**Background**

We are a consumer brand that sells classroom robots and has them made under contract. Pupils build small robots on two driven wheels and a castor. We need a geared DC wheel motor that fits the servo openings in our existing frames and runs from a plain two-pin motor port. The controller can interrupt its drive and measure the voltage across that port.

**Goals**

- Endless turning both ways: 59 rpm free and 0.62 N m stalled at 6 V, with 0.21 N m in continuous use.
- Draw about 6.8 W when stalled.
- Carry 0.5 kg per wheel, and 20 N sideways at the shaft's tip over bumps.
- Let the controller count wheel turns, also when a pupil turns the wheel by hand.
- Last 100 hours of driving, with frequent short stalls against walls.

**Constraints**

- 20,000 a year, at a factory cost of at most 12 US dollars.
- Mass at most 60 g without the lead.
- Panel opening 41 x 20.5 mm, panel up to 3 mm thick; the unit must go in with its lead attached. Four M4 screws on 10 x 49.5 mm. The output axis lies 10 mm from the pattern's centre, along its length.
- At most 31 mm deep behind the panel's mounting face and 18 mm high in front of it.
- Our wheels take the 25-tooth servo spline, 5.9 mm over the tips and 4 mm long, and an M3 screw that enters 5 mm.
- At least 250 mm of free lead, ending in two pins at 2.54 mm pitch. It must survive a 20 N tug.
- Indoor use, on dusty floors and carpet.

## Design

**What the wheel asks of the motor**

A wheel carries 0.5 kg, about 5 N, so the 20 N bump load is four times the resting load. Together with the 0.62 N m stall it sizes the output shaft and its bearings.

A small brushed motor that runs at 15,500 rpm on 6 V needs 15,500 / 59 = 263:1. With four gear meshes at 90% each, it must give 0.62 / (263 x 0.656) = 0.0036 N m at stall. At 1.14 A it then draws 6.8 W, all of it heat, so stalls must be short. A long one could burn a pupil, so the controller is set to cut the drive for 3 s once the voltage across the port, read with the drive interrupted, has for 0.5 s been under 0.3 V, when the motor barely turns, or more than 3 V below the drive's mean. Endlessly repeated stalls then average 6.8 x 0.5 / 3.5 = 0.97 W, and a wheel held just short of the limit heats the winding with 3² / 5.3 = 1.7 W. Tests must show that the case stays safe to touch in both cases. At a third of that torque the current is about 0.44 A and the winding loses 0.44² x 5.3 ohm = 1 W, which a small can should shed. That sets the 0.21 N m rating.

**Counting turns over two wires**

A separate encoder needs a supply and at least one signal wire, and the port has two pins. It would also add a board to a 12 dollar product. The controller can instead read the motor's back EMF while its drive is off, and add it up. This works for a wheel turned by hand only if the wheel can drive the motor, which rules out a self-locking worm. Spur gears run backward.

**263:1 inside a servo's outline**

The opening leaves a body 20 mm wide and 40.5 mm long, with about 18 mm clear inside. Three stages do not fit. With 2.75:1 in the strong last stage, the other two need 9.8:1 each, and 12 teeth would drive 117, a wheel 35 mm across at module 0.3. A planetary train in line with the motor might fit, but four stages with three planets each have twelve planets and four carriers. Four spur stages need eight gears.

The stages are 10:55, 12:50 and 12:50 at module 0.3, the finest hob we have, and 12:33 at module 0.5. All axes lie in the case's middle plane. The first and third gears share one pin, 11.25 mm from the output. The second gear has its own pin 9.3 mm further on. The motor stands below, shaft up, almost under that second pin.

So a tower on the gear deck bridges the motor pinion and carries the second pin. The second wheel is a hat: its toothed brim runs low round the tower, and its crown passes over the top.

The motor is 15.5 mm across and 18 mm long. It has less than 0.2 mm to the end wall and to the middle pin's boss, so a 16 mm can does not fit.

**Tooth loads decide the metals**

At stall the third gear carries 0.25 N m, which is 0.25 / 0.003 = 83 N on its pinion. Over a 4.5 mm face at module 0.5 that is 37 MPa before the tooth's form factor of about three, too much for acetal teeth. The train is metal.

- All three compound pinions are case-hardened 16MnCr5, because their few teeth meet most often.
- The output wheel is in one piece with the shaft and spline. Brass would be cheap to turn and broach, but its flanks would see an estimated 480 MPa at the rated torque where one pair of teeth carries it all, and wear, and 830 MPa at stall, and bed in. So it is 42CrMo4, bought at 30 HRC. Stiffer steel raises the pressures by about 24%, to 600 and 1030 MPa, but with a yield stress of some 750 MPa it beds in only near 1.6 x 750 = 1200 MPa.
- The third wheel sees 37 N on 2.4 mm of finer teeth, and turns 2.75 times as fast as the output. It is 42CrMo4, bought at 30 HRC. At stall it sees about 1180 MPa, too near 1200 MPa for an estimate: a full tooth calculation must settle whether it needs harder steel.
- The second wheel sees 10 N. Its flank pressure is lower than the output's, but it turns over 11 times as fast and would wear in brass too, so it is the same steel. This squeezes its pinion more than brass would, by about 0.01 mm, so the pinion's bore is reamed 0.03 mm over its pin.
- The first wheel sees 2.4 N and stays brass, as does the motor pinion.

The pinions have positive profile shift and their wheels as much negative shift, so the centres stay standard while the small teeth gain root thickness.

Each steel pinion's teeth are turned down at one end to a stub 0.03 mm larger than its wheel's plain bore. The hard teeth grip like a knurl, so there is no key and no ground seat.

**Shafts, pins and bearings**

The output runs in an MR84ZZ bearing in the deck and an MR106ZZ in the boss of the top cover, 16 mm apart. The tooth's normal force is 83 / cos 20° = 88 N. The upper bearing takes at worst 88 x 8.3/16 + 20 x 22.5/16 = 74 N, and the lower one about 51 N. Static ratings of roughly 200 and 140 N cover both.

The shaft is weakest at the 4.9 mm neck under the spline, round the 3 mm thread: 620 N mm / 19.9 mm³ = 31 MPa in shear. The 20 N adds 20 x 5 / 9.9 = 10 MPa in bending. Together they equal 55 MPa of tension; even tripled by the thread's notches, that is far below the 750 MPa yield stress.

The compound gears turn on hardened dowels of 2 and 1.5 mm, held at both ends. The middle pin spans 12.4 mm and bends with about 294 N mm at stall; divided by 0.785 mm³ that is 375 MPa, easy for hardened steel. Its end presses on the cover's socket with about 77 N over 2 x 1.55 mm, or 25 MPa.

**A case that is also the gear frame**

The three mouldings weigh about 12 g by estimate. In aluminium, at twice the density, they would take the unit from 51 to about 63 g, over the limit. They are PA6-GF30, and 20,000 a year pays for moulds. How far the gear centres give at stall has yet to be worked out; the meshes allow 0.07 mm, moulding errors included.

Every tool pulls straight. The case is widest under its ears and tapers both ways from there. The core that forms the tower's window comes up through the deck. Bearing and pin seats are used as moulded, with core pins trimmed to within 0.03 mm; this saves machining. Each mesh has 0.08 mm of backlash to absorb the error.

The motor's boss centres it in the deck, and two M1.6 screws hold it against its own torque. Four 2 x 26 mm thread-forming screws clamp the case and reach 5.1 mm into the top cover. Lips locate both seams.

**The lead through the opening**

The lead leaves through an NBR grommet across the lower seam, centred 3.5 mm above the base, so that the unit can be hooked into the panel lead first. Inside, a cable tie with a lock too high to pass the window takes any pull before the solder joints. The pair crosses the empty bay beside the motor to the two lugs, where a 100 nF capacitor damps brush noise. Outside, a lined heat-shrink sleeve covers the joints to the two-pin header.

**Building and opening it**

1. Press the pinion on the motor shaft with the shaft's rear end on an anvil, and solder the capacitor.
2. Fit the motor from below and its screws from above, then press in the lower bearing.
3. Press each steel pinion into its wheel. Slide the first gear into the tower's window, and push in both pins.
4. Drop on the second gear, the output and the third gear, and grease them.
5. Lower the top cover with its bearing over shaft and pins.
6. Solder the lead, fit grommet, tie and bottom cover, and drive the four case screws.
7. Stick on the label, then solder and sleeve the plug.

For service the four screws open both covers. The output shaft is a slip fit in its bearings and lifts out once the third gear is off. Changing the motor means taking out the third and second gears, because the second wheel covers its screws.

**Check against the brief**

- Torque: not shown. The calculated 0.62 N m stalled only equals the need, at an assumed 90% per mesh. It must be measured; a shortfall calls for a stronger motor. The 0.21 N m rating rests on the 1 W estimate; temperature to be tested.
- Speed and power: 6 x 1.14 = 6.8 W, met. The 59 rpm leaves out the drag of gears and grease, so it must be measured, and the motor wound faster if it is low. A stronger or faster motor draws more than 6.8 W when stalled. Turning is endless both ways.
- Wheel load of 0.5 kg and 20 N at the tip: met by calculation at shaft and bearings.
- Counting turns: the train can be driven backward; accuracy to be tested.
- 100 hours with stalls: to be tested. The output, third and second wheels are steel, as brass teeth would wear there. There is no clutch, so a hard stop at full speed can damage teeth. Slipping tyres are no sure protection, as the 20 N of a bump at a friction of 1 holds 0.62 N m on a wheel of only 31 mm radius. The 100-hour test must include full-speed runs into walls, and any brass gear whose teeth they damage must become steel. The model still has the first wheel and the motor pinion in brass.
- Mass: met, 51 g estimated of 60 g.
- Panel: the body is 40.5 x 20 mm. Hooking in lead first needs an estimated 40.8 of the 41 mm; to be tested.
- Mounting holes, axis position, spline and M3 thread: met, with 4.5 mm holes on 10 x 49.5 mm, the axis 10 mm off centre and 25 teeth of 5.9 x 4 mm; the thread is 6 mm deep for 5 mm of screw.
- Depth and height: met, 27.5 of 31 mm and 15.7 of 18 mm.
- Lead: met, about 300 mm free, with pins at 2.54 mm. The 20 N tug is to be tested. The plug has no key, so turning it round reverses the motor.
- Dust: to be tested. The clamped seams and the grommet close the case, but the lips run only part of the way round and the shaft has only a shielded bearing.
- Cost: not costed; parts, moulds and assembly must be priced before release. The steel output gear, third wheel and second wheel cost more to cut than brass ones. No encoder or board, as-moulded seats, plain press fits and brass where loads allow all serve the 12 dollars.

design.py (build123d, millimetres) builds the pieces and their assembly, and ends with product, the parts list, where each made piece names the folder of its shop programs. Its other words: bodies: what moves as one, the first standing still; joins: how the copies of a body hold; joints: a tree, each at 0 in the pose drawn; couples: gears, screws, belts and cables; cables: drawn only; order: each copy with the way it comes from, and how far; show: about six seconds of the product at work; in_place: wound, tied or threaded where it sits; yearly: how many are made in a year; spec: the ratings, loads, sizes and flows of such a product; drives: what moves each axis; tools: tool points with their payload. Part 1 of 2:

FILE: design.py
"""Two-wire DC gearmotor in a standard servo case: a brushed motor, four spur stages and a 25-tooth output spline."""

from math import acos, cos, pi, prod, radians, sin, tan
from typing import NamedTuple

from build123d import *


# The output axis is x = y = 0 and the case stands on z = 0; the three case mouldings have that origin.

# Case
case_w, case_l, corner_r = 20, 40.5, 1.5
case_y = -10  # middle of the case
seam_z, deck_z = 4, 22.5  # lower and upper seam
roof_z, panel_z, boss_z = 37.9, 38.2, 39.2  # heights
cover_draft, case_draft, lip_draft = 1, 0.5, 3
cover_wall, roof_t = 1, 1.3
case_wall, deck_t = 1, 1.4  # the wall at its thin, lower edge
base_wall, base_edge_r = 1.2, 1
lip_t, lip_h, lip_play = 0.9, 1, 0.1  # locating lips at both seams
side_lip_l, side_lip_y, end_lip_l = 8, 10, 10  # on the deck
base_lip_l, short_lip_l, short_lip_x = 14, 2, 4.5  # on the bottom cover
room_r, root_r, web_t = 0.7, 0.35, 0.8  # inside corners and ribs
partition_z, partition_t = 9, 1.1  # between motor pocket and empty bay
ear_z, ear_t = 27.5, 2.5  # the case is widest under its ears
deck_inset, foot_inset = ((ear_z - z) * tan(radians(case_draft)) for z in (deck_z, seam_z))
foot_w, foot_l = case_w - 2 * foot_inset, case_l - 2 * foot_inset
end_y = case_y + foot_l / 2  # outer face of the cable end at the lower seam

# Roof
crease_y, crease_r, near_slope, far_slope = 3.7, 2, 30, 11
roof_edge_r, bevel = 0.3, 0.18
panel_w, panel_end_y, panel_r = 18, 9.3, 0.9
platform_y, platform_l, platform_h, platform_r, platform_lean = -13.65, 13.1, 3.6, 1, 25
tongue_r, tongue_blend, groove_w = 2.6, 0.6, 1.1
boss_d, boss_h, boss_lean, shaft_hole_d = 12.5, 4.8, 35, 6.4
label_w, label_l, label_r, label_y = 16.4, 10.7, 0.8, -20.15
label_t, recess_depth, recess_play = 0.15, 0.2, 0.1

# Ears: the standard servo pattern, 10 x 49.5, for a panel opening of 41 x 20.5
ear_w, ear_span, ear_r, ear_edge_r = 18.7, 54.5, 2.6, 0.15
mount_pitch_x, mount_pitch_y, mount_d, mouth_w = 10, 49.5, 4.5, 2
rib_w, rib_setback, rib_r = 1.5, 1.1, 0.4
rib_root_h, rib_tip_h = 2, 0.6

# Case screws
screw_d, screw_l, screw_head_d, screw_head_h, screw_pitch, screw_thread_l = 2, 26, 3.4, 1.3, 0.6, 8
screw_inset, screw_seat_z, post_r, base_post_r, head_room_r = 2.2, 1.6, 2, 2.8, 1.9
screw_clear_d, screw_pilot_d, screw_pilot_depth = 2.2, 1.75, 10.5
screw_x, screw_y = case_w / 2 - screw_inset, case_l / 2 - screw_inset
corners = [(1, 1), (-1, -1), (-1, 1), (1, -1)]
screw_places = [(i * screw_x, case_y + j * screw_y) for i, j in corners]


class Teeth(NamedTuple):
    """Involute spur teeth; backlash is what the tooth is thinned by on its pitch circle."""

    module: float
    count: int
    shift: float
    backlash: float
    pressure_angle: float = 20

    @property
    def pitch_d(self):
        return self.module * self.count

    @property
    def tip_d(self):
        return self.module * (self.count + 2 + 2 * self.shift)

    @property
    def root_d(self):
        return self.module * (self.count - 2.5 + 2 * self.shift)


# Each mesh has 0.08 of backlash or more, and still runs if its moulded centres are 0.07 too close or too far
motor_pinion, first_wheel = Teeth(0.3, 10, 0.4, 0.01), Teeth(0.3, 55, -0.4, 0.07)
first_pinion = second_pinion = Teeth(0.3, 12, 0.3, 0.01)  # tips 0.4 modules wide, for their hard case
second_wheel = third_wheel = Teeth(0.3, 50, -0.3, 0.07)
third_pinion, output_wheel = Teeth(0.5, 12, 0.3, 0.02), Teeth(0.5, 33, -0.3, 0.06)
stages = [(motor_pinion, first_wheel), (first_pinion, second_wheel), (second_pinion, third_wheel), (third_pinion, output_wheel)]
ratio = prod(wheel.count / pinion.count for pinion, wheel in stages)
middle_y = -(third_pinion.pitch_d + output_wheel.pitch_d) / 2
far_y = middle_y - (first_pinion.pitch_d + second_wheel.pitch_d) / 2
motor_y = middle_y - (motor_pinion.pitch_d + first_wheel.pitch_d) / 2

# Gear pins, hardened and ground to h6: a push fit in blind seats at both ends, a little tighter in the deck
# All seats are used as moulded; their core pins are trimmed to within 0.03 when the mould is tried out
middle_pin_d, middle_pin_l, far_pin_d, far_pin_l = 2, 18, 1.5, 11
pin_top_z, pin_press, pin_lead, pin_boss_wall = 36.8, 0.01, 0.2, 1
middle_pin_z, far_pin_z = pin_top_z - middle_pin_l, pin_top_z - far_pin_l
tower_d, tower_z, window_z, window_offset = 7.4, 27.4, 24.9, 0.6  # the tower bridges the motor pinion and carries the far pin

# Heights in the gear room, with every gear at the lower end of its play
end_play, grease_film = 0.3, 0.05  # each shaft floats between two mouldings, and lies on grease
face_gap = end_play + 0.4  # between gears that overlap; 0.4 is left when one floats up to the other
first_wheel_w, second_wheel_w, third_wheel_w, output_wheel_w, motor_pinion_w = 1.2, 1.3, 2.4, 4.5, 2
stub_lead, tooth_relief, edge_break = 0.3, 0.2, 0.1  # a pinion's teeth are chamfered away at both ends, which bear on plain rings
first_z, second_z = deck_z + grease_film, tower_z + grease_film
first_wheel_z = first_z + stub_lead
second_wheel_z = first_wheel_z + first_wheel_w + face_gap
third_z = output_wheel_z = second_wheel_z + second_wheel_w + face_gap
third_wheel_z = output_wheel_z + output_wheel_w + face_gap
gear_top_z = third_wheel_z + third_wheel_w + stub_lead
cover_thrust_z = gear_top_z + end_play - grease_film
deck_seats = [(middle_y, middle_pin_d, deck_z, middle_pin_z), (far_y, far_pin_d, tower_z, far_pin_z)]  # y, pin, mouth, floor

# The second wheel is a hat over the tower; its pinion's bore runs from the tower to the cover, and is a close fit, so that it stays square
hat_d, hat_bore_d, crown_t = 9.6, 8, 2.2
hat_depth = second_z + stub_lead - second_wheel_z
middle_bore_d, far_bore_d = middle_pin_d + 0.03, far_pin_d + 0.03  # reamed; pressing into the wheel closes them by about 0.01
small_seat_d, large_seat_d, stub_press, stub_mouth = 3.6, 6, 0.03, 0.15  # a wheel's bore, the stub's interference, and the lead-in


class CompoundGear(NamedTuple):
    """A steel pinion whose teeth, turned down to a stub, grip like a knurl in the plain reamed bore of a wheel."""

    pinion: Teeth
    length: float
    bore_d: float
    wheel: Teeth
    wheel_w: float
    seat_d: float
    seat_l: float

    @property
    def stub_d(self):
        return self.seat_d + stub_press

    @property
    def stub_l(self):
        return self.seat_l + stub_lead


first = CompoundGear(first_pinion, third_z - grease_film - first_z, middle_bore_d, first_wheel, first_wheel_w, small_seat_d, first_wheel_w)
second = CompoundGear(second_pinion, gear_top_z - second_z, far_bore_d, second_wheel, second_wheel_w, small_seat_d, crown_t)
third = CompoundGear(third_pinion, gear_top_z - third_z, middle_bore_d, third_wheel, third_wheel_w, large_seat_d, third_wheel_w)

# Output: the standard 25-tooth servo spline, with an M3 thread for the horn screw
spline_teeth, spline_root_d, spline_gap_angle = 25, 5, 60
spline_d, spline_l, spline_chamfer, spline_turn = 5.9, 4, 0.15, 3.4
horn_thread_d, horn_pitch, horn_drill_d, horn_countersink_d = 3, 0.5, 2.5, 3.8
horn_thread_l, horn_drill_l = 6, 8
hub_d, waist_d, neck_d, wheel_chamfer = 6.6, 5, 4.9, 0.15  # above the wheel, below it, and under the spline
journal_play, journal_lead = 0.01, 0.3  # g6 journals: the shaft slips into its bearings and lifts out by hand


class Bearing(NamedTuple):
    """A shielded miniature ball bearing."""

    bore: float
    outer_d: float
    inner_ring_d: float
    shield_d: float


# Ball bearings MR106ZZ in the top cover and MR84ZZ in the deck, each pressed lightly by its outer ring up to a shoulder
upper_bearing, lower_bearing = Bearing(6, 10, 7.2, 8.8), Bearing(4, 8, 5.2, 7)
bearing_w, bearing_chamfer, shield_sink = 3, 0.15, 0.15
bearing_boss_wall, bearing_lead, seat_press, bearing_relief = 1.2, 0.3, 0.03, 0.15
lower_bearing_z, upper_bearing_z = deck_z - bearing_lead - bearing_w, 35.2
output_l = boss_z + spline_l - lower_bearing_z

# Motor
motor_z, motor_d, can_l, end_cap_d, end_cap_l = deck_z - deck_t, 15.5, 16, 15, 2  # it bears on the deck's underside
motor_boss_d, motor_boss_h, motor_shaft_d, motor_shaft_out = 4.5, 1, 1.5, 3.4
knurl_d, knurl_l = 1.51, 1.5  # 0.01 tight in the pinion, which is reamed to the shaft's size
motor_screw_d, motor_screw_l, motor_screw_x, motor_screw_clear_d, motor_thread_l = 1.6, 3, 5.5, 1.8, 3
armature_d, armature_l, armature_z, commutator_d, air_gap = 10.5, 9, 3.8, 3, 0.3
motor_screw_head_d, motor_screw_head_h, motor_screw_pitch = 3.2, 1.3, 0.35  # ISO 7045
motor_pilot_d = motor_boss_d + 0.03
rear_boss_h, rear_shaft_out, bush_play, rotor_play = 0.8, 0.2, 0.04, 0.05  # the shaft's rear end stands out for the press's anvil
lug_x, lug_w, lug_t, lug_out = 5.5, 1.6, 0.3, 1.5
lug_z = motor_z - can_l - end_cap_l - lug_out
solder_z = lug_z + 0.8
capacitor_d, capacitor_t, capacitor_y, capacitor_leg_d, capacitor_leg_x = 4, 2, 10, 0.5, 1.25
volts, motor_rpm, stall_amps, stall_torque, stage_efficiency = 6, 15500, 1.14, 0.0036, 0.9  # torque in N m

# Grommet, and the cable tie behind it that takes a pull on the lead
notch_w, notch_h, grommet_squeeze = 4.4, 3, 0.2  # squeezed a side, 19% of its wall
flange_w, flange_h, flange_t, groove_l = 6, 4.2, 1.1, 1.2
tail_w, tail_h, tail_l, tail_taper = 5.2, 3.8, 4.5, 5
strap_w, strap_t, lock_w, lock_h = 2.5, 1, 4.5, 3.5
grommet_z = 3.5  # across the lower seam, low enough to hook through the opening of a 3 mm panel
cable_tie_y = end_y - groove_l - flange_t - lock_w / 2

# Lead, plug and tie
wire_d = 1.3
header_pitch, header_l, header_pin_w, header_pin_out, header_tail_l = 2.54, 2.6, 0.64, 6, 3  # 0.1 inch pin header
header_chamfer, header_channel_w, header_channel_depth = 0.4, 1.4, 0.8
sleeve_grip = 0.02  # tight on the pins
sleeve_rows = [  # along, wide, high, centre height, pitch of the two conductors
    (0, 2.1, 4.5, header_pitch, header_pitch), (header_tail_l, 2.2, 4.9, header_pitch, header_pitch),
    (9, 2.6, 3.9, 2.05, 1.5), (22, 2.5, 3.7, 1.85, wire_d), (35, 2.6, 3.7, 1.85, wire_d),
]
plug_place = Location((41.4, -27.6, 0), (0, 0, -9))
tie_w, tie_t, tie_core_w, tie_core_h, tie_r = 1.9, 0.25, 0.5, 0.1, 1.7
tie_turns = [(0, 1, 6.2, 4.1, -6), (0, 0.1, 6.8, 4.5, 1), (0.1, -0.9, 7.5, 4.9, 11)]  # x, y, wide, high, skew
tie_tail_x, tie_tail_y, tie_tail_l, tie_tail_z = 1.4, -2.2, 3.4, 2.05
tie_place = Location((53.8, 17.6, tie_turns[-1][3] / 2 + tie_core_h), (0, 0, -20))
# The black wire's course from its lug to the grommet; the red one mirrors it
inner_course = [
    (lug_x + (lug_t + wire_d) / 2, motor_y, solder_z), (6.2, -14, solder_z), (4.3, -8, 2.7), (1.4, -2, 3.3),
    (wire_d / 2, cable_tie_y - strap_w, grommet_z), (wire_d / 2, end_y, grommet_z), (wire_d / 2, end_y + tail_l, grommet_z),
]
# The black wire's course outside the case, and how far the red one below it is rolled to the right
lead_course = [
    (0.6, 17, 3.5, -90), (0.6, 21, 3.6, -75), (1.4, 24.4, 3.7, -45), (3.1, 26.7, 3.7, -5), (6, 28.1, 3.4, 30), (9.6, 28.3, 2.9, 50),
    (13.8, 27.7, 2.5, 50), (18.4, 25.9, 2.2, 35), (22.9, 22.4, 2.1, 10), (28, 18.4, 2.1, -5), (34.1, 15, 2.1, -15), (39.2, 13, 2.2, -10),
    (42.8, 12.4, 2.4, -5), (46.5, 13, 2.8, 0), (49.5, 14.9, 3.3, 0), (52.1, 17.9, 3.45, 0), (53.6, 21, 3.3, 0), (54.8, 25, 2.8, 0),
    (56.1, 31.9, 2.2, 0), (57.2, 38.1, 2.1, 0), (59, 43, 2.1, 0), (61.7, 45.9, 2.1, 0), (64.9, 46.8, 2.1, 0), (67.8, 45.2, 2.1, -15),
    (68.9, 41.8, 1.9, -30), (67.8, 37, 1.8, -45), (65.5, 31.4, 1.7, -50), (62.5, 26.5, 1.8, -50), (59.3, 22.7, 2.2, -45), (56.2, 18.7, 2.8, -5),
    (54.5, 15.8, 2.85, 0), (52.7, 12.2, 2.9, -15), (51.5, 7.8, 3.3, -15), (51.2, 2, 4, 0), (50.7, -3.2, 4.7, 10), (49.7, -7, 5.3, 15),
    (47.2, -9.3, 5.7, -5), (44.6, -7.2, 5.8, -20), (44.9, -1.8, 5.8, -10), (46.7, 2.7, 5.8, 5), (48.7, 7.4, 5.2, 10), (50.7, 11.6, 4.2, 15),
    (52.7, 15, 3.55, 0), (54.9, 18.6, 3.5, 0), (58.1, 23.3, 2.9, 0), (61.3, 27.3, 2.4, 0), (64.2, 32, 2.1, 0), (66.4, 37.3, 2.1, 0),
    (67.5, 41.7, 2.1, 0), (66.7, 44.3, 2.1, 0), (64.8, 45.4, 2.1, 0), (62.5, 44.7, 2.1, -10), (60.3, 42.4, 2.1, -15), (58.6, 37.9, 2.1, -20),
    (57.5, 31.7, 2.1, -20), (56.2, 25, 2.2, -15), (54.8, 20.7, 2.7, 0), (53.1, 17.5, 2.85, 0), (51.1, 14.8, 2.8, 0), (48.9, 12.2, 2.6, 0),
    (47.5, 9.8, 2.5, 0),
]

UP = (Align.CENTER, Align.CENTER, Align.MIN)
DOWN = (Align.CENTER, Align.CENTER, Align.MAX)


def level(z, y=case_y):
    """A horizontal sketch plane, centred on the case unless y is given."""
    return Plane(origin=(0, y, z))


def lean(height, angle=cover_draft):
    return height * tan(radians(angle))


def turned(points):
    """The half section of a round piece, from (diameter, z) points."""
    with BuildSketch(Plane.XZ) as section:
        with BuildLine():
            Polyline([(d / 2, z) for d, z in points], close=True)
        make_face()
    return section.sketch


def sides(part):
    return [f for f in part.faces() if abs(f.normal_at().Z) < 0.01]


def circles(part, diameter, z):
    return [e for e in part.edges().filter_by(GeomType.CIRCLE) if abs(2 * e.radius - diameter) < 0.01 and abs(e.arc_center.Z - z) < 0.01]


def drafted(plan, height, angle, end_r=0):
    """A horizontal sketch extruded up or down, its sides leaning in by angle, its far edge rounded by end_r."""
    neutral = Plane(origin=plan.faces()[0].center(), z_dir=(0, 0, height))
    with BuildPart() as prism:
        extrude(plan, amount=abs(height), dir=neutral.z_dir)
        draft(sides(prism), neutral, angle)
        if end_r:
            fillet(prism.faces().sort_by(Axis(neutral.origin, neutral.z_dir))[-1].edges(), end_r)
    return prism.part


def tooth_gaps(teeth, z=0):
    """All gaps between the teeth, at height z; a tooth is centred on +x."""
    angle = radians(teeth.pressure_angle)
    base_r, root_r, tip_r = teeth.pitch_d / 2 * cos(angle), teeth.root_d / 2, teeth.tip_d / 2 + 0.01
    thickness = teeth.module * (pi / 2 + 2 * teeth.shift * tan(angle)) - teeth.backlash

    def flank(r, side):
        roll = acos(min(base_r / r, 1))
        half_gap = pi / teeth.count - thickness / teeth.pitch_d - (tan(angle) - angle) + (tan(roll) - roll)
        return r * cos(half_gap), side * r * sin(half_gap)

    start_r = max(base_r, root_r)
    with BuildSketch() as gap:
        with BuildLine():
            ThreePointArc(flank(root_r, -1), (root_r, 0), flank(root_r, 1))
            for side in (1, -1):
                if start_r > root_r:
                    Line(flank(root_r, side), flank(start_r, side))
                ThreePointArc(flank(start_r, side), flank((start_r + tip_r) / 2, side), flank(tip_r, side))
                Line(flank(tip_r, side), (tip_r + teeth.module, 0))
        make_face()
    with BuildSketch(Plane.XY.offset(z)) as gaps:
        with PolarLocations(0, teeth.count, start_angle=180 / teeth.count):
            add(gap.sketch)
    return gaps.sketch


def room_plan(width, length, radius, z):
    """The inside of a case moulding, with a post round each corner screw."""
    with BuildSketch(level(z)) as plan:
        Rectangle(width, length)
        with GridLocations(2 * (screw_x + radius), 2 * (screw_y + radius), 2, 2):
            RectangleRounded(4 * radius, 4 * radius, radius, mode=Mode.SUBTRACT)
        fillet([v for v in plan.vertices() if abs(v.X) > width / 2 - 0.01 or abs(v.Y) > length / 2 - 0.01], room_r)
    return plan.sketch


def roof_section(top_z, near_y=crease_y):
    """All that lies under the roof, from the side: level in the middle, falling to both ends."""
    near_end, far_end = case_y + case_l / 2 + 1, case_y - case_l / 2 - 1
    with BuildSketch(Plane.YZ) as section:
        with BuildLine():
            Polyline(
                (near_end, deck_z), (near_end, top_z - lean(near_end - near_y, near_slope)), (near_y, top_z),
                (platform_y, top_z), (far_end, top_z - lean(platform_y - far_end, far_slope)), (far_end, deck_z), close=True,
            )
        make_face()
        fillet(section.vertices().group_by(Axis.Y)[-1].sort_by(Axis.X)[-1], crease_r)
    return section.sketch


def platform_plan(z):
    """The label platform's outline at height z; its far end leans."""
    length = platform_l + lean(panel_z - z, platform_lean)
    width = panel_w + 2 * lean(panel_z - z, lip_draft)
    with BuildSketch(level(z, platform_y - length / 2)) as plan:
        Rectangle(width, length)
        fillet(plan.vertices().group_by(Axis.Y)[0], platform_r)
    return plan.sketch


def rim(faces):
    """The edges round a patch of faces."""
    return [e for f in faces for e in f.edges() if sum(e in g.edges() for g in faces) == 1]


def top_faces(part):
    return [f for f in part.faces() if f.normal_at().Z > 0.7]


def roof_panel():
    """The low panel round the output boss; it follows the roof and stops a groove short of the platform."""
    with BuildPart() as panel:
        with BuildSketch(level(ear_z + ear_t, platform_y)) as plan:
            with Locations((0, groove_w - bevel)):
                Rectangle(panel_w + 2 * bevel, panel_end_y - platform_y - groove_w + 2 * bevel, align=(Align.CENTER, Align.MIN))
            fillet(plan.vertices().group_by(Axis.Y)[-1], panel_r)
            Circle(tongue_r + groove_w - bevel, mode=Mode.SUBTRACT)
        extrude(amount=boss_z - ear_z)
        extrude(roof_section(panel_z), amount=case_w, both=True, mode=Mode.INTERSECT)
        chamfer(rim(top_faces(panel)), bevel)
    return panel.part


def label_platform():
    """Level over the falling roof, with a half-round tongue toward the output."""
    with BuildPart() as platform:
        loft([platform_plan(panel_z - platform_h), platform_plan(panel_z)])
        with BuildSketch(level(panel_z, platform_y)) as tongue:
            Rectangle(4 * tongue_r, 2 * tongue_r, align=(Align.CENTER, Align.MAX))
            Circle(tongue_r)
            fillet([v for v in tongue.vertices() if abs(v.X) < 1.5 * tongue_r], tongue_blend)
        extrude(amount=-roof_t)
        chamfer(rim(top_faces(platform)), bevel)
        with BuildSketch(level(panel_z, label_y)):
            RectangleRounded(label_w + 2 * recess_play, label_l + 2 * recess_play, label_r + recess_play)
        extrude(amount=-recess_depth, mode=Mode.SUBTRACT)
    return platform.part


def cover_room():
    """The gear room in the top cover."""
    ceiling_z = roof_z - roof_t
    with BuildPart() as room:
        add(drafted(room_plan(case_w - 2 * cover_wall, case_l - 2 * cover_wall, post_r, deck_z), roof_z - deck_z, case_draft))
        extrude(roof_section(ceiling_z, crease_y - lean(roof_t, near_slope / 2)), amount=case_w, both=True, mode=Mode.INTERSECT)
        fillet(rim(top_faces(room)), root_r)
        with BuildSketch(level(ceiling_z - platform_h, label_y), mode=Mode.PRIVATE) as plan:
            RectangleRounded(panel_w - 2 * roof_t, label_l + 2 * recess_depth, platform_r)
        add(drafted(plan.sketch, platform_h + recess_depth, lip_draft, root_r))
    return room.part


def ears():
    """Both ears as one plate, with their open holes and the rib along their middle."""
    tip, root = ear_span / 2 - rib_setback, case_l / 2 - cover_wall / 2
    with BuildPart() as rib:
        with BuildSketch(Plane.YZ.shift_origin((0, case_y, ear_z + ear_t))):
            Polygon((-tip, 0), (tip, 0), (tip, rib_tip_h), (root, rib_root_h), (-root, rib_root_h), (-tip, rib_tip_h), align=None)
        extrude(amount=rib_w / 2, both=True)
        fillet(rib.edges().filter_by(Axis.Z), rib_r)
        fillet(rim(top_faces(rib)), roof_edge_r)
    with BuildPart() as plate:
        with BuildSketch(level(ear_z)) as plan:
            RectangleRounded(ear_w, ear_span, ear_r)
            with GridLocations(mount_pitch_x, mount_pitch_y, 2, 2):
                Circle(mount_d / 2, mode=Mode.SUBTRACT)
            with GridLocations(mount_pitch_x, ear_span, 2, 2):
                Rectangle(mouth_w, mount_d, mode=Mode.SUBTRACT)
            fillet([v for v in plan.vertices() if abs(abs(abs(v.X) - mount_pitch_x / 2) - mouth_w / 2) < 0.01], ear_edge_r + 0.05)
        extrude(amount=ear_t)
        fillet(rim(top_faces(plate)), ear_edge_r)
        add(rib.part)
    return plate.part


def make_top_cover():
    seat_d, seat_z, shield_d = upper_bearing.outer_d - seat_press, upper_bearing_z + bearing_w, upper_bearing.shield_d
    with BuildPart() as cover:
        # Skirt, walls and roof
        with BuildSketch(level(ear_z), mode=Mode.PRIVATE) as plan:
            RectangleRounded(case_w, case_l, corner_r)
        add(drafted(plan.sketch, deck_z - ear_z, case_draft))
        add(drafted(plan.sketch, boss_z - ear_z, cover_draft))
        extrude(roof_section(roof_z), amount=case_w, both=True, mode=Mode.INTERSECT)
        fillet(rim(top_faces(cover)), roof_edge_r)

        # Panel, label platform, the conical output boss that runs out on the slope, and the ears
        add(roof_panel())
        add(label_platform())
        with Locations(level(boss_z, 0)):
            Cone(boss_d / 2 + lean(boss_h, boss_lean), boss_d / 2, boss_h, align=DOWN)
        add(ears())

        # Gear room, with the bearing pocket and the two pin sockets
        add(cover_room(), mode=Mode.SUBTRACT)
        with Locations(level(upper_bearing_z, 0)):
            Cylinder(seat_d / 2 + bearing_boss_wall, roof_z - upper_bearing_z, align=UP)
        buried_z = roof_z - roof_t / 2
        with BuildSketch(level(buried_z, (middle_y + far_y) / 2)):
            Rectangle(web_t, middle_y - far_y)
        extrude(amount=upper_bearing_z - buried_z)
        for y, pin_d, *_ in deck_seats:
            with Locations(Plane(origin=(0, y, cover_thrust_z), z_dir=(0, 0, -1))):
                Cylinder(pin_d / 2 + pin_boss_wall, buried_z - cover_thrust_z, align=DOWN)
                CounterSinkHole(pin_d / 2, pin_d / 2 + pin_lead, pin_top_z + end_play - cover_thrust_z, 90)
        revolve(turned([
            (0, upper_bearing_z), (seat_d + 2 * bearing_lead, upper_bearing_z),
            (seat_d, upper_bearing_z + bearing_lead), (seat_d, seat_z), (shield_d, seat_z), (shield_d, seat_z + bearing_relief),
            (shaft_hole_d, seat_z + bearing_relief), (shaft_hole_d, boss_z), (0, boss_z),
        ]), Axis.Z, mode=Mode.SUBTRACT)

        # Pilot holes of the case screws
        with Locations(*[Plane(origin=(x, y, deck_z), z_dir=(0, 0, -1)) for x, y in screw_places]):
            taper = lean(screw_pilot_depth, case_draft)
            Cone(screw_pilot_d / 2 - taper, screw_pilot_d / 2, screw_pilot_depth, align=DOWN, mode=Mode.SUBTRACT)
            Cone(screw_pilot_d / 2 - taper, screw_clear_d / 2, screw_pitch / 2, align=DOWN, mode=Mode.SUBTRACT)
    return cover.part


def window_core():
    """The tower's window, with the opening in the deck through which the mould's core forms it; the core shuts on flat faces."""
    with BuildSketch(level(motor_z, far_y)) as plan:
        RegularPolygon(tower_d / 2 + 0.3, 8, major_radius=False, rotation=22.5)
        with Locations((0, window_offset)):
            Rectangle(2 * tower_d, tower_d, align=(Align.CENTER, Align.MIN), mode=Mode.INTERSECT)
    return drafted(plan.sketch, window_z - motor_z, cover_draft)


def grommet_notch(edge_z):
    """One moulding's share of the grommet's window, from the lower seam up or down to edge_z."""
    with BuildSketch(level(seam_z, end_y)) as plan:
        Rectangle(notch_w, 4 * case_wall)
    return drafted(plan.sketch, edge_z - seam_z, cover_draft)


def make_middle_case():
    seat_d, shield_d, pilot_r = lower_bearing.outer_d - seat_press, lower_bearing.shield_d, motor_pilot_d / 2
    bearing_boss_d, pin_boss_r = seat_d + 2 * bearing_boss_wall, middle_pin_d / 2 + web_t
    with BuildPart() as case:
        with BuildSketch(level(deck_z)):
            RectangleRounded(case_w - 2 * deck_inset, case_l - 2 * deck_inset, corner_r - deck_inset)
        extrude(amount=seam_z - deck_z)
        draft(sides(case), level(deck_z), -case_draft)
        add(drafted(room_plan(foot_w - 2 * case_wall, foot_l - 2 * case_wall, post_r, seam_z), motor_z - seam_z, case_draft, root_r), mode=Mode.SUBTRACT)
        with BuildSketch(level(motor_z, middle_y), mode=Mode.PRIVATE) as partition:
            Rectangle(foot_w - case_wall, partition_t)
        add(drafted(partition.sketch, partition_z - motor_z, case_draft))

        # Under the deck: the bosses of the middle pin and of the bearing
        with Locations(level(motor_z, middle_y)):
            pin_boss_h = motor_z - middle_pin_z + pin_boss_wall
            Cone(pin_boss_r, pin_boss_r + lean(pin_boss_h, case_draft), pin_boss_h, align=DOWN)
        with Locations(level(motor_z, 0)):
            Cylinder(bearing_boss_d / 2, motor_z - lower_bearing_z + case_wall, align=DOWN)
        fillet(circles(case, bearing_boss_d, motor_z), root_r)
        revolve(turned([
            (0, deck_z), (seat_d + 2 * bearing_lead, deck_z), (seat_d, deck_z - bearing_lead), (seat_d, lower_bearing_z),
            (shield_d, lower_bearing_z), (shield_d, lower_bearing_z - bearing_relief), (lower_bearing.bore, lower_bearing_z - bearing_relief),
            (lower_bearing.bore, lower_bearing_z - case_wall), (0, lower_bearing_z - case_wall),
        ]), Axis.Z, mode=Mode.SUBTRACT)

        # Tower over the motor pinion, open toward the first wheel, and the motor's pilot under it
        with Locations(level(deck_z, far_y)):
            Cone(tower_d / 2, tower_d / 2 - lean(tower_z - deck_z), tower_z - deck_z, align=UP)
        fillet(circles(case, tower_d, deck_z), root_r / 2)
        with Locations(level(motor_z, motor_y)):
            Cylinder(pilot_r, motor_boss_h, align=UP, mode=Mode.SUBTRACT)
            Cone(pilot_r + bearing_lead, pilot_r, bearing_lead, align=UP, mode=Mode.SUBTRACT)
        with Locations(level(motor_z + motor_boss_h, motor_y)):
            pinion_room_h = window_z - motor_z - motor_boss_h
            Cone(pilot_r, pilot_r - lean(pinion_room_h), pinion_room_h, align=UP, mode=Mode.SUBTRACT)
        add(window_core(), mode=Mode.SUBTRACT)
        with Locations(level(deck_z, motor_y)):
            with GridLocations(2 * motor_screw_x, 0, 2, 1):
                Hole(motor_screw_clear_d / 2, deck_t)

        # Pin seats
        for y, pin_d, mouth_z, floor_z in deck_seats:
            with Locations(level(mouth_z, y)):
                CounterSinkHole((pin_d - pin_press) / 2, pin_d / 2 + pin_lead, mouth_z - floor_z, 90)

        # Lips that locate the top cover; the first wheel runs between those at the sides
        inset = cover_wall + lip_play + lip_t / 2
        with BuildSketch(level(deck_z), mode=Mode.PRIVATE) as lips:
            with GridLocations(case_w - 2 * inset, 2 * side_lip_y, 2, 2):
                Rectangle(lip_t, side_lip_l)
            with GridLocations(0, case_l - 2 * inset, 1, 2):
                Rectangle(end_lip_l, lip_t)
        add([drafted(lip, lip_h, lip_draft) for lip in lips.sketch.faces()])

        # Screw holes, cored from both ends, and the grommet's notch
        half, waist_r = (deck_z - seam_z) / 2, screw_clear_d / 2
        with Locations(*[(x, y, seam_z + half) for x, y in screw_places]):
            Cone(waist_r, waist_r + lean(half, case_draft), half, align=UP, mode=Mode.SUBTRACT)
            Cone(waist_r + lean(half, case_draft), waist_r, half, align=DOWN, mode=Mode.SUBTRACT)
        add(grommet_notch(grommet_z + notch_h / 2), mode=Mode.SUBTRACT)
    return case.part


def base_room():
    """The hollow of the bottom cover, where the wires run."""
    return drafted(room_plan(foot_w - 2 * base_wall, foot_l - 2 * base_wall, base_post_r, seam_z), base_wall - seam_z, cover_draft, root_r)


def make_bottom_cover():
    with BuildPart() as cover:
        with BuildSketch(level(seam_z)):
            RectangleRounded(foot_w, foot_l, corner_r - foot_inset)
        extrude(amount=-seam_z)
        draft(sides(cover), level(seam_z), -cover_draft)
        fillet(cover.edges().group_by(Axis.Z)[0], base_edge_r)
        add(base_room(), mode=Mode.SUBTRACT)
        add(grommet_notch(grommet_z - notch_h / 2), mode=Mode.SUBTRACT)

        # Lips that enter the middle case, clear of the motor and the grommet
        lip_x, lip_y = (size / 2 - case_wall - lip_play + lean(seam_z - base_wall) - lip_t / 2 for size in (foot_w, foot_l))
        with BuildSketch(level(base_wall), mode=Mode.PRIVATE) as lips:
            with Locations((lip_x, base_lip_l / 2), (-lip_x, base_lip_l / 2)):
                Rectangle(lip_t, base_lip_l)
            with GridLocations(2 * short_lip_x, 2 * lip_y, 2, 2):
                Rectangle(short_lip_l, lip_t)
        add([drafted(lip, seam_z - base_wall + lip_h, cover_draft) for lip in lips.sketch.faces()])

        # Open corners for the screw heads
        with BuildSketch(level(0), mode=Mode.PRIVATE) as notches:
            with GridLocations(2 * (screw_x + head_room_r), 2 * (screw_y + head_room_r), 2, 2):
                RectangleRounded(4 * head_room_r, 4 * head_room_r, head_room_r)
        add([drafted(notch, screw_seat_z, cover_draft) for notch in notches.sketch.faces()], mode=Mode.SUBTRACT)
        with Locations(*[(x, y, seam_z) for x, y in screw_places]):
            Hole(screw_clear_d / 2, seam_z)
    return cover.part


def make_label():
    with BuildPart() as label:
        with BuildSketch():
            RectangleRounded(label_w, label_l, label_r)
        extrude(amount=label_t)
    return label.part


def make_grommet():
    """Along y, with the case's outer face at y = 0."""
    across = Plane(origin=(0, 0, 0), x_dir=(-1, 0, 0), z_dir=(0, 1, 0))
    with BuildPart() as grommet:
        with BuildSketch(across, across.offset(-groove_l - flange_t)):
            RectangleRounded(flange_w, flange_h, 0.5)
        extrude(amount=flange_t)
        with BuildSketch(across):
            Rectangle(notch_w + 2 * grommet_squeeze, notch_h + 2 * grommet_squeeze)
        extrude(amount=-groove_l)
        with BuildSketch(across.offset(flange_t)):
            RectangleRounded(tail_w, tail_h, 1)
        extrude(amount=tail_l, taper=tail_taper)
        with BuildSketch(across):
            SlotCenterToCenter(wire_d, wire_d)
        extrude(amount=flange_t + tail_l, both=True, mode=Mode.SUBTRACT)
    return grommet.part


def make_cable_tie():
    """Drawn tight round both wires, which run along y; its lock is too high to pass the notch."""
    with BuildPart() as tie:
        with BuildSketch(Plane.XZ):
            SlotCenterToCenter(wire_d, wire_d + 2 * strap_t)
            SlotCenterToCenter(wire_d, wire_d, mode=Mode.SUBTRACT)
        extrude(amount=strap_w / 2, both=True)
        with BuildSketch(Plane.XY.offset(wire_d / 2)):
            RectangleRounded(lock_w, lock_w, strap_t / 2)
        extrude(amount=lock_h)
    return tie.part


def output_profile():
    """(diameter, z) up the outside of the output gear's blank, from its lower end."""
    lower_d, upper_d, tip_d = lower_bearing.bore - journal_play, upper_bearing.bore - journal_play, output_wheel.tip_d
    wheel_z, shoulder_z = output_wheel_z - lower_bearing_z, upper_bearing_z - end_play - lower_bearing_z
    wheel_top_z, neck_z, spline_z = wheel_z + output_wheel_w, shoulder_z + end_play + bearing_w, output_l - spline_l
    return [
        (lower_d - 2 * journal_lead, 0), (lower_d, journal_lead), (lower_d, bearing_w), (waist_d, bearing_w), (waist_d, wheel_z),
        (tip_d - 2 * wheel_chamfer, wheel_z), (tip_d, wheel_z + wheel_chamfer), (tip_d, wheel_top_z - wheel_chamfer), (tip_d - 2 * wheel_chamfer, wheel_top_z),
        (hub_d, wheel_top_z), (hub_d, shoulder_z), (upper_d, shoulder_z), (upper_d, neck_z - journal_lead),
        (upper_d - 2 * journal_lead, neck_z), (neck_d, neck_z), (neck_d, spline_z),
        (spline_d, spline_z), (spline_d, output_l - spline_chamfer), (spline_d - 2 * spline_chamfer, output_l),
    ]


def spline_gaps(z=0):
    """All gaps between the spline's teeth, at height z."""
    depth = (spline_d - spline_root_d) / 2 + edge_break
    with BuildSketch(Plane.XY.offset(z)) as gaps:
        with PolarLocations(spline_root_d / 2, spline_teeth, start_angle=180 / spline_teeth):
            Polygon((0, 0), (depth, -lean(depth, spline_gap_angle / 2)), (depth, lean(depth, spline_gap_angle / 2)), align=None)
    return gaps.sketch


def make_output_gear():
    with BuildPart() as gear:
        revolve(turned([(0, 0), *output_profile(), (0, output_l)]), Axis.Z)
        extrude(tooth_gaps(output_wheel, output_wheel_z - lower_bearing_z), amount=output_wheel_w, mode=Mode.SUBTRACT)
        extrude(spline_gaps(output_l), amount=-spline_l, mode=Mode.SUBTRACT)
        with Locations((0, 0, output_l)):
            CounterSinkHole(horn_thread_d / 2, horn_countersink_d / 2, horn_thread_l, 90)
            Hole(horn_drill_d / 2, horn_drill_l)
    return gear.part


def pinion_profile(gear):
    """(diameter, z) up the outside of a pinion's blank, from the end of its stub."""
    ring_d, tip_d = gear.pinion.root_d - edge_break, gear.pinion.tip_d
    return [(ring_d, 0), (gear.stub_d, stub_lead), (gear.stub_d, gear.stub_l), (tip_d, gear.stub_l), (tip_d, gear.length - tooth_relief), (ring_d, gear.length)]


def stub_pinion(gear):
    with BuildPart() as pinion:
        revolve(turned([(0, 0), *pinion_profile(gear), (0, gear.length)]), Axis.Z)
        extrude(tooth_gaps(gear.pinion), amount=gear.length, mode=Mode.SUBTRACT)
        with Locations(Plane.XY.offset(gear.length), Plane.XY.reverse()):
            CounterSinkHole(gear.bore_d / 2, gear.bore_d / 2 + edge_break, gear.length, 90)
    return pinion.part


def make_first_pinion():
    return stub_pinion(first)


def make_second_pinion():
    return stub_pinion(second)


def make_third_pinion():
    return stub_pinion(third)


def make_motor_pinion():
    with BuildPart() as pinion:
        Cylinder(motor_pinion.tip_d / 2, motor_pinion_w, align=UP)
        chamfer(pinion.edges().filter_by(GeomType.CIRCLE), edge_break)
        extrude(tooth_gaps(motor_pinion), amount=motor_pinion_w, mode=Mode.SUBTRACT)
        with Locations(Plane.XY.reverse()):
            CounterSinkHole(motor_shaft_d / 2, motor_shaft_d / 2 + edge_break, motor_pinion_w, 90)
    return pinion.part


def bored_wheel(gear, crown_d=0, hollow_d=0, hollow_depth=0):
    """A toothed disc on z = 0, flat or with a hollow crown above it; its pinion enters from above."""
    top_z = hollow_depth + gear.seat_l
    with BuildPart() as wheel:
        Cylinder(gear.wheel.tip_d / 2, gear.wheel_w, align=UP)
        extrude(tooth_gaps(gear.wheel), amount=gear.wheel_w, mode=Mode.SUBTRACT)
        if crown_d:
            Cylinder(crown_d / 2, top_z, align=UP)
            chamfer(wheel.edges().group_by(Axis.Z)[-1], edge_break)
            Cylinder(hollow_d / 2, hollow_depth, align=UP, mode=Mode.SUBTRACT)
        with Locations((0, 0, top_z)):
            CounterSinkHole(gear.seat_d / 2, gear.seat_d / 2 + stub_mouth, top_z, 90)
    return wheel.part


def make_first_wheel():
    return bored_wheel(first)


def make_second_wheel():
    return bored_wheel(second, hat_d, hat_bore_d, hat_depth)


def make_third_wheel():
    return bored_wheel(third)


def dowel(diameter, length):
    with BuildPart() as pin:
        Cylinder(diameter / 2, length, align=UP)
        chamfer(pin.edges().filter_by(GeomType.CIRCLE), 0.15)
    return pin.part


def make_middle_pin():
    return dowel(middle_pin_d, middle_pin_l)


def make_far_pin():
    return dowel(far_pin_d, far_pin_l)


def inner_ring(bearing):
    with BuildPart() as ring:
        Cylinder(bearing.inner_ring_d / 2, bearing_w, align=UP)
        Cylinder(bearing.bore / 2, bearing_w, align=UP, mode=Mode.SUBTRACT)
        chamfer(ring.edges().filter_by(GeomType.CIRCLE).group_by(SortBy.RADIUS)[0], bearing_chamfer)
    return ring.part


def outer_ring(bearing):
    with BuildPart() as ring:
        Cylinder(bearing.outer_d / 2, bearing_w, align=UP)
        chamfer(ring.edges().filter_by(GeomType.CIRCLE), bearing_chamfer)
        with Locations((0, 0, 0), (0, 0, bearing_w - shield_sink)):
            Cylinder(bearing.shield_d / 2, shield_sink, align=UP, mode=Mode.SUBTRACT)
        Cylinder(bearing.inner_ring_d / 2 + 0.03, bearing_w, align=UP, mode=Mode.SUBTRACT)
    return ring.part


def make_bearing_inner_ring():
    return inner_ring(upper_bearing)


def make_bearing_outer_ring():
    return outer_ring(upper_bearing)


def make_lower_bearing_inner_ring():
    return inner_ring(lower_bearing)


def make_lower_bearing_outer_ring():
    return outer_ring(lower_bearing)


def make_motor_stator():
    """Can with magnets, end cap and two solder lugs; the origin is the middle of the front face."""
    bush_r = (motor_shaft_d + bush_play) / 2
    with BuildPart() as stator:
        Cylinder(motor_d / 2, can_l, align=DOWN)
        fillet(stator.edges().group_by(Axis.Z)[-1], 0.6)
        Cylinder(motor_boss_d / 2, motor_boss_h, align=UP)
        fillet(stator.edges().group_by(Axis.Z)[-1], 0.3)
        with Locations((0, 0, -can_l)):
            Cylinder(end_cap_d / 2, end_cap_l, align=DOWN)
            Cylinder(motor_boss_d / 2, end_cap_l + rear_boss_h, align=DOWN)
            Cylinder(armature_d / 2 + air_gap, can_l - armature_z + air_gap, align=UP, mode=Mode.SUBTRACT)
            with GridLocations(2 * lug_x, 0, 2, 1):
                Box(lug_t, lug_w, end_cap_l + lug_out, align=DOWN)
        fillet(stator.edges().filter_by(Axis.X).group_by(Axis.Z)[0], 0.4)
        Hole(bush_r, can_l + end_cap_l + rear_boss_h)
        with GridLocations(2 * motor_screw_x, 0, 2, 1):
            Hole(motor_screw_d / 2, motor_thread_l)
    return stator.part


def make_motor_rotor():
    """Shaft, wound armature and commutator; the knurl under the pinion is plain, at its mean size"""
    with BuildPart() as rotor:
        with Locations((0, 0, motor_shaft_out)):
            Cylinder(motor_shaft_d / 2, motor_shaft_out + can_l + end_cap_l + rear_boss_h + rear_shaft_out, align=DOWN)
        chamfer(rotor.edges().filter_by(GeomType.CIRCLE), 0.15)
        with Locations((0, 0, motor_shaft_out - motor_pinion_w / 2)):
            Cylinder(knurl_d / 2, knurl_l)
        with Locations((0, 0, -armature_z)):
            Cylinder(armature_d / 2, armature_l, align=DOWN)
            Cylinder(commutator_d / 2, can_l - armature_z - rotor_play, align=DOWN)
    return rotor.part


def make_capacitor():
    """Lying flat beside the motor's end cap, its origin on the motor's axis, each leg against a lug."""
    leg_x, knee_y = lug_x - (lug_t + capacitor_leg_d) / 2, capacitor_y - capacitor_d / 2 - 2 * capacitor_leg_d
    with BuildPart() as capacitor:
        with Locations((0, capacitor_y, 0)):
            Cylinder(capacitor_d / 2, capacitor_t)
        fillet(capacitor.edges().filter_by(GeomType.CIRCLE), 0.8)
        for side in (1, -1):
            with BuildLine() as leg:
                bends = [(capacitor_leg_x, capacitor_y), (capacitor_leg_x, knee_y), (leg_x, knee_y - 3), (leg_x, -lug_w / 2)]
                FilletPolyline([(side * x, y) for x, y in bends], radius=0.6)
            with BuildSketch(Plane(origin=(side * capacitor_leg_x, capacitor_y, 0), z_dir=(0, 1, 0))):
                Circle(capacitor_leg_d / 2)
            sweep(path=leg.line)
    return capacitor.part


def cross_screw(d, length, head_d, head_h, point):
    """A cross-recessed pan head screw; its origin is under the head."""
    with BuildPart() as screw:
        Cylinder(d / 2, length, align=DOWN)
        chamfer(screw.edges().group_by(Axis.Z)[0], point)
        Cylinder(head_d / 2, head_h, align=UP)
        fillet(screw.edges().group_by(Axis.Z)[-1], head_h / 2)
        with BuildSketch(Plane.XZ, Plane.YZ):
            Polygon((-0.5 * d, head_h), (-0.15 * d, 0.3 * head_h), (0.15 * d, 0.3 * head_h), (0.5 * d, head_h), align=None)
        extrude(amount=0.11 * d, both=True, mode=Mode.SUBTRACT)
    return screw.part


def make_case_screw():
    return cross_screw(screw_d, screw_l, screw_head_d, screw_head_h, 0.4)


def make_motor_screw():
    return cross_screw(motor_screw_d, motor_screw_l, motor_screw_head_d, motor_screw_head_h, 0.2)


def make_header_body():
    """On its edge; the pins point to -y, and the sleeve begins at y = 0."""
    with BuildPart() as body:
        with BuildSketch(Plane.XZ):
            with Locations((0, header_pitch / 2), (0, 3 * header_pitch / 2)):
                Rectangle(header_pitch, header_pitch)
        extrude(amount=header_l)
        chamfer(body.edges().filter_by(Axis.Y), header_chamfer)
        with BuildSketch(Plane.XZ):
            with Locations((0, header_pitch / 2), (0, 3 * header_pitch / 2)):
                Rectangle(header_pin_w, header_pin_w)
        extrude(amount=header_l, mode=Mode.SUBTRACT)
        Box(header_channel_w, 2 * header_channel_depth, 4 * header_pitch, mode=Mode.SUBTRACT)  # stand-off channel across the solder side
    return body.part


def make_header_pin():
    with BuildPart() as pin:
        with BuildSketch(Plane.XZ.offset(-header_tail_l)):
            Rectangle(header_pin_w, header_pin_w)
        extrude(amount=header_tail_l + header_l + header_pin_out)
        chamfer(pin.edges().group_by(Axis.Y)[0], 0.2)
    return pin.part


def make_sleeve():
    """Shrunk tight on pins and wires; its melted lining bonds to them, and fills the room between the two solder joints."""
    with BuildPart() as sleeve:
        for y, wide, high, z, _ in sleeve_rows:
            with BuildSketch(Plane.XZ.offset(-y)):
                with Locations((0, z)):
                    SlotOverall(high, wide, rotation=90)
        loft(ruled=True)

        # Each pin, and the wire that is soldered to it, lies in a passage of its own
        for side in (1, -1):
            with BuildSketch(Plane.XZ):
                with Locations((0, header_pitch + side * header_pitch / 2)):
                    Rectangle(header_pin_w - sleeve_grip, header_pin_w - sleeve_grip)
            extrude(amount=-header_tail_l, mode=Mode.SUBTRACT)
            for y, _, _, z, pitch in sleeve_rows[1:3]:
                with BuildSketch(Plane.XZ.offset(-y)):
                    with Locations((0, z + side * pitch / 2)):
                        Circle(wire_d / 2)
            loft(ruled=True, mode=Mode.SUBTRACT)

        # Behind them the bonded pair fills the bore
        for y, _, _, z, pitch in sleeve_rows[2:]:
            with BuildSketch(Plane.XZ.offset(-y)):
                with Locations((0, z)):
                    SlotCenterToCenter(pitch, wire_d, rotation=90)
        loft(ruled=True, mode=Mode.SUBTRACT)
    return sleeve.part


def make_twist_tie():
    """Three overlapping turns about y, each with the ridge of the wire core, and the loose end."""
    with BuildPart() as tie:
        for x, y, wide, high, skew in tie_turns:
            for width, proud in ((tie_w, 0), (tie_core_w, tie_core_h)):
                with BuildSketch(Plane(Location((x, y, 0), (0, 0, skew)) * Plane.XZ.location)):
                    RectangleRounded(wide + 2 * proud, high + 2 * proud, tie_r + proud)
                    RectangleRounded(wide - 2 * tie_t, high - 2 * tie_t, tie_r - tie_t, mode=Mode.SUBTRACT)
                extrude(amount=width / 2, both=True)
        with BuildSketch(Plane(origin=(tie_tail_x, tie_tail_y, tie_tail_z))):
            RectangleRounded(tie_w + tie_core_w, tie_tail_l, 0.6)
        extrude(amount=tie_t)
    return tie.part


def mesh_turn(teeth, mate, mate_turn, toward):
    """How far a gear is turned so that it meshes with its mate, from which it lies in the direction toward."""
    return (toward + 180 - (180 - mate.count * (toward - mate_turn)) / teeth.count) % (360 / teeth.count)


third_turn = mesh_turn(third_pinion, output_wheel, spline_turn, -90)
second_turn = mesh_turn(second_pinion, third_wheel, third_turn, -90)
first_turn = mesh_turn(first_pinion, second_wheel, second_turn, 90)
motor_turn = mesh_turn(motor_pinion, first_wheel, first_turn, -90)


def headings(points):
    """The direction of a smooth line at each of its points."""
    chords = [(b - a).normalized() for a, b in zip(points, points[1:])]
    return [(before + after).normalized() for before, after in zip([chords[0], *chords], [*chords, chords[-1]])]


def wire_course(side):
    """From motor lug to header pin: the black wire is side 1, the red one side -1."""
    points = [Vector(side * x, y, z) for x, y, z in inner_course]
    black = [Vector(x, y, z) for x, y, z, _ in lead_course]
    for point, way, (*_, roll) in zip(black, headings(black), lead_course):
        right = way.cross(Vector(0, 0, 1)).normalized()
        beside = (right * sin(radians(roll)) - Vector(0, 0, cos(radians(roll)))) * wire_d
        points.append(point if side > 0 else point + beside)
    points += [(plug_place * Pos(0, y, z + side * pitch / 2)).position for y, _, _, z, pitch in reversed(sleeve_rows[1:])]
    return [["case", [round(v, 2) for v in point], [round(v, 3) for v in way]] for point, way in zip(points, headings(points))]

if __name__ == "__main__":
    case_screw, motor_screw, header_pin = make_case_screw(), make_motor_screw(), make_header_pin()
    motor_place = Location((0, motor_y, motor_z))
    assembly = Compound(children=[
        Location((0, 0, 0)) * make_middle_case(),  # Middle case-1
        Location((0, 0, 0)) * make_top_cover(),  # Top cover-1
        Location((0, 0, 0)) * make_bottom_cover(),  # Bottom cover-1
        *[Location((x, y, screw_seat_z), (180, 0, 0)) * case_screw for x, y in screw_places],  # Case screw
        Location((0, label_y, panel_z - recess_depth)) * make_label(),  # Label-1
        Location((0, end_y, grommet_z)) * make_grommet(),  # Grommet-1
        Location((0, cable_tie_y, grommet_z)) * make_cable_tie(),  # Cable tie-1
        motor_place * make_motor_stator(),  # Motor stator-1
        motor_place * make_motor_rotor(),  # Motor rotor-1
        *[Location((side * motor_screw_x, motor_y, deck_z)) * motor_screw for side in (1, -1)],  # Motor screw
        Location((0, motor_y, solder_z)) * make_capacitor(),  # Capacitor-1
        Location((0, motor_y, motor_z + motor_shaft_out - motor_pinion_w), (0, 0, motor_turn)) * make_motor_pinion(),  # Motor pinion-1
        Location((0, middle_y, middle_pin_z)) * make_middle_pin(),  # Middle pin-1
        Location((0, far_y, far_pin_z)) * make_far_pin(),  # Far pin-1
        Location((0, middle_y, first_wheel_z), (0, 0, first_turn)) * make_first_wheel(),  # First wheel-1
        Location((0, middle_y, first_z), (0, 0, first_turn)) * make_first_pinion(),  # First pinion-1
        Location((0, far_y, second_wheel_z), (0, 0, second_turn)) * make_second_wheel(),  # Second wheel-1
        Location((0, far_y, second_z), (0, 0, second_turn)) * make_second_pinion(),  # Second pinion-1
        Location((0, middle_y, third_wheel_z + third_wheel_w), (180, 0, -third_turn)) * make_third_wheel(),  # Third wheel-1
        Location((0, middle_y, gear_top_z), (180, 0, -third_turn)) * make_third_pinion(),  # Third pinion-1
        Location((0, 0, lower_bearing_z), (0, 0, spline_turn)) * make_output_gear(),  # Output gear-1
        Location((0, 0, upper_bearing_z)) * make_bearing_inner_ring(),  # Bearing inner ring-1
        Location((0, 0, upper_bearing_z)) * make_bearing_outer_ring(),  # Bearing outer ring-1
        Location((0, 0, lower_bearing_z)) * make_lower_bearing_inner_ring(),  # Lower bearing inner ring-1
        Location((0, 0, lower_bearing_z)) * make_lower_bearing_outer_ring(),  # Lower bearing outer ring-1
        plug_place * make_header_body(),  # Header body-1
        *[plug_place * Location((0, 0, k * header_pitch / 2)) * header_pin for k in (3, 1)],  # Header pin
        plug_place * make_sleeve(),  # Sleeve-1
        tie_place * make_twist_tie(),  # Twist tie-1
    ])

motor_name = "brushed DC motor 15.5 x 18, 6 V 15500 rpm, 1.14 A stalled, knurled shaft 1.5"
bearing_name, lower_bearing_name = "ball bearing MR106ZZ 6x10x3", "ball bearing MR84ZZ 4x8x3"
header_name = "pin header plug 1x2, pitch 2.54, 3 A"
case_finish = "#2c2c2e plastic"
peak_torque = stall_torque * ratio * stage_efficiency ** len(stages)
above, below = [0, 0, 1], [0, 0, -1]
along_plug = list((plug_place * Pos(0, 1, 0)).position - plug_place.position)


def hinge(name, y, z):
    return {"name": name, "type": "hinge", "on": "case", "moves": name, "at": [0, y, z], "axis": above}


def mesh(follower, driver, pinion, wheel, between):
    return {"follows": follower, "drive": driver, "ratio": -wheel.count / pinion.count, "between": between}


product = {
    "name": "Two-wire DC gearmotor in a standard servo case",
    "yearly": 20000,
    "pieces": {
        "Top cover": {"folder": "top_cover", "material": "PA6-GF30", "finish": case_finish},
        "Middle case": {"folder": "middle_case", "material": "PA6-GF30", "finish": case_finish},
        "Bottom cover": {"folder": "bottom_cover", "material": "PA6-GF30", "finish": case_finish},
        "Label": {"folder": "label", "material": "PET", "finish": "#232322 plastic"},
        "Grommet": {"folder": "grommet", "material": "rubber NBR", "finish": "black rubber"},
        "Output gear": {"folder": "output_gear", "material": "alloy steel 42CrMo4", "finish": "steel"},  # 30 HRC as sold
        "Third wheel": {"folder": "third_wheel", "material": "alloy steel 42CrMo4", "finish": "steel"},  # 30 HRC as sold
        "Second wheel": {"folder": "second_wheel", "material": "alloy steel 42CrMo4", "finish": "steel"},  # 30 HRC as sold
        "First wheel": {"folder": "first_wheel", "material": "brass C360", "finish": "brass"},
        "Third pinion": {"folder": "third_pinion", "material": "case-hardening steel 16MnCr5", "finish": "steel"},
        "Second pinion": {"folder": "second_pinion", "material": "case-hardening steel 16MnCr5", "finish": "steel"},
        "First pinion": {"folder": "first_pinion", "material": "case-hardening steel 16MnCr5", "finish": "steel"},
        "Motor pinion": {"folder": "motor_pinion", "material": "brass C360", "finish": "brass"},
        "Middle pin": {"bought": "hardened and ground dowel pin 2 h6 x 18", "material": "bearing steel 100Cr6", "finish": "steel"},
        "Far pin": {"bought": "hardened and ground dowel pin 1.5 h6 x 11", "material": "bearing steel 100Cr6", "finish": "steel"},
        "Bearing inner ring": {"bought": bearing_name, "material": "bearing steel 100Cr6", "finish": "steel", "grams": 0.25},
        "Bearing outer ring": {"bought": bearing_name, "material": "bearing steel 100Cr6", "finish": "steel", "grams": 0.5},
        "Lower bearing inner ring": {"bought": lower_bearing_name, "material": "bearing steel 100Cr6", "finish": "steel", "grams": 0.2},
        "Lower bearing outer ring": {"bought": lower_bearing_name, "material": "bearing steel 100Cr6", "finish": "steel", "grams": 0.35},
        "Motor stator": {"bought": motor_name, "material": "steel", "finish": "zinc steel", "grams": 9.6, "threads": [
            {"male": False, "d": motor_screw_d, "pitch": motor_screw_pitch, "from": [side * motor_screw_x, 0, 0], "to": [side * motor_screw_x, 0, -motor_thread_l]} for side in (1, -1)]},
        "Motor rotor": {"bought": motor_name, "material": "stainless steel 420", "finish": "steel", "grams": 4.2},
        "Motor screw": {"bought": "ISO7045 M1.6x3"},
        "Case screw": {"bought": "thread-forming pan head screw for plastics 2x26, cross recess", "material": "steel", "finish": "nickel", "grams": 0.7, "threads": [
            {"male": True, "d": screw_d, "pitch": -screw_pitch, "from": [0, 0, screw_thread_l - screw_l], "to": [0, 0, -screw_l]}]},
        "Capacitor": {"bought": "ceramic disc capacitor 100 nF 50 V, tinned leads", "finish": "#c9802b plastic", "grams": 0.1},
        "Header body": {"bought": header_name, "material": "PA6", "finish": "black plastic", "grams": 0.05},
        "Header pin": {"bought": header_name, "material": "brass C260", "finish": "gold", "grams": 0.04},
        "Sleeve": {"bought": "heat-shrink sleeve 4.5/1.5 x 35, polyolefin with hot-melt lining", "material": "LDPE", "finish": "#1c1c1e plastic", "grams": 0.2},
        "Cable tie": {"bought": "cable tie 2.5 x 100, cut off at its lock", "material": "PA6", "finish": "black plastic", "grams": 0.1},  # PA66
        "Twist tie": {"bought": "twist tie 2 x 60, plastic-coated wire", "material": "PVC", "finish": "white plastic", "grams": 0.15},  # PVC round a steel wire
    },
    "bodies": {
        "case": ["Middle case-1"],
        "output": ["Output gear-1", "Bearing inner ring-1", "Lower bearing inner ring-1"],
        "third gear": ["Third wheel-1", "Third pinion-1"],
        "second gear": ["Second wheel-1", "Second pinion-1"],
        "first gear": ["First wheel-1", "First pinion-1"],
        "rotor": ["Motor rotor-1", "Motor pinion-1"],
    },
    "joins": [
        ["Motor pinion-1", "Motor rotor-1", "press"],
        ["First pinion-1", "First wheel-1", "press"],
        ["Second pinion-1", "Second wheel-1", "press"],
        ["Third pinion-1", "Third wheel-1", "press"],
        ["Bearing outer ring-1", "Top cover-1", "press"],
        ["Lower bearing outer ring-1", "Middle case-1", "press"],
        ["Sleeve-1", "Header pin-1", "press"],  # a shrink fit, on the wires too
        ["Sleeve-1", "Header pin-2", "press"],
        ["Capacitor-1", "Motor stator-1", "solder"],
        ["Label-1", "Top cover-1", "glue"],  # self-adhesive
    ],
    "joints": [
        hinge("output", 0, output_wheel_z),
        hinge("third gear", middle_y, third_wheel_z),
        hinge("second gear", far_y, second_z + second.stub_l),
        hinge("first gear", middle_y, first_z + first.stub_l),
        hinge("rotor", motor_y, motor_z),
    ],
    "couples": [
        mesh("third gear", "output", third_pinion, output_wheel, ["Third pinion-1", "Output gear-1"]),
        mesh("second gear", "third gear", second_pinion, third_wheel, ["Second pinion-1", "Third wheel-1"]),
        mesh("first gear", "second gear", first_pinion, second_wheel, ["First pinion-1", "Second wheel-1"]),
        mesh("rotor", "first gear", motor_pinion, first_wheel, ["Motor pinion-1", "First wheel-1"]),
    ],
    # Peak is the stall torque at 6 V; rated is a third of it, which leaves 1 W of heat in the winding
    "drives": [{"joint": "output", "by": ["Motor stator-1", "Motor rotor-1"], "rated": round(peak_torque / 3, 2), "peak": round(peak_torque, 2), "speed": round(6 * motor_rpm / ratio), "brake": False}],
    "tools": [{"on": "Output gear-1", "at": [0, 0, boss_z + spline_l], "payload_kg": 0.5}],
    # One rail: 6 V PWM from an H-bridge port of the robot's controller, 0.09 A free and 1.14 A stalled; the header bears 3 A, the 26 AWG wires 2.2 A.
    # Red wire: lower header pin to the motor's left lug. Black wire: right lug to upper header pin. The capacitor bridges the lugs.
    # The controller reverses, brakes and stops the motor, and counts its turns from the back EMF on the same two wires; there is no encoder, board or fuse.
    # It also cuts the drive for 3 s after 0.5 s of stall or overload.
    "cables": [
        {"d": wire_d, "finish": "#1b1d1f plastic", "through": wire_course(1)},
        {"d": wire_d, "finish": "#cc1a1a plastic", "through": wire_course(-1)},
    ],
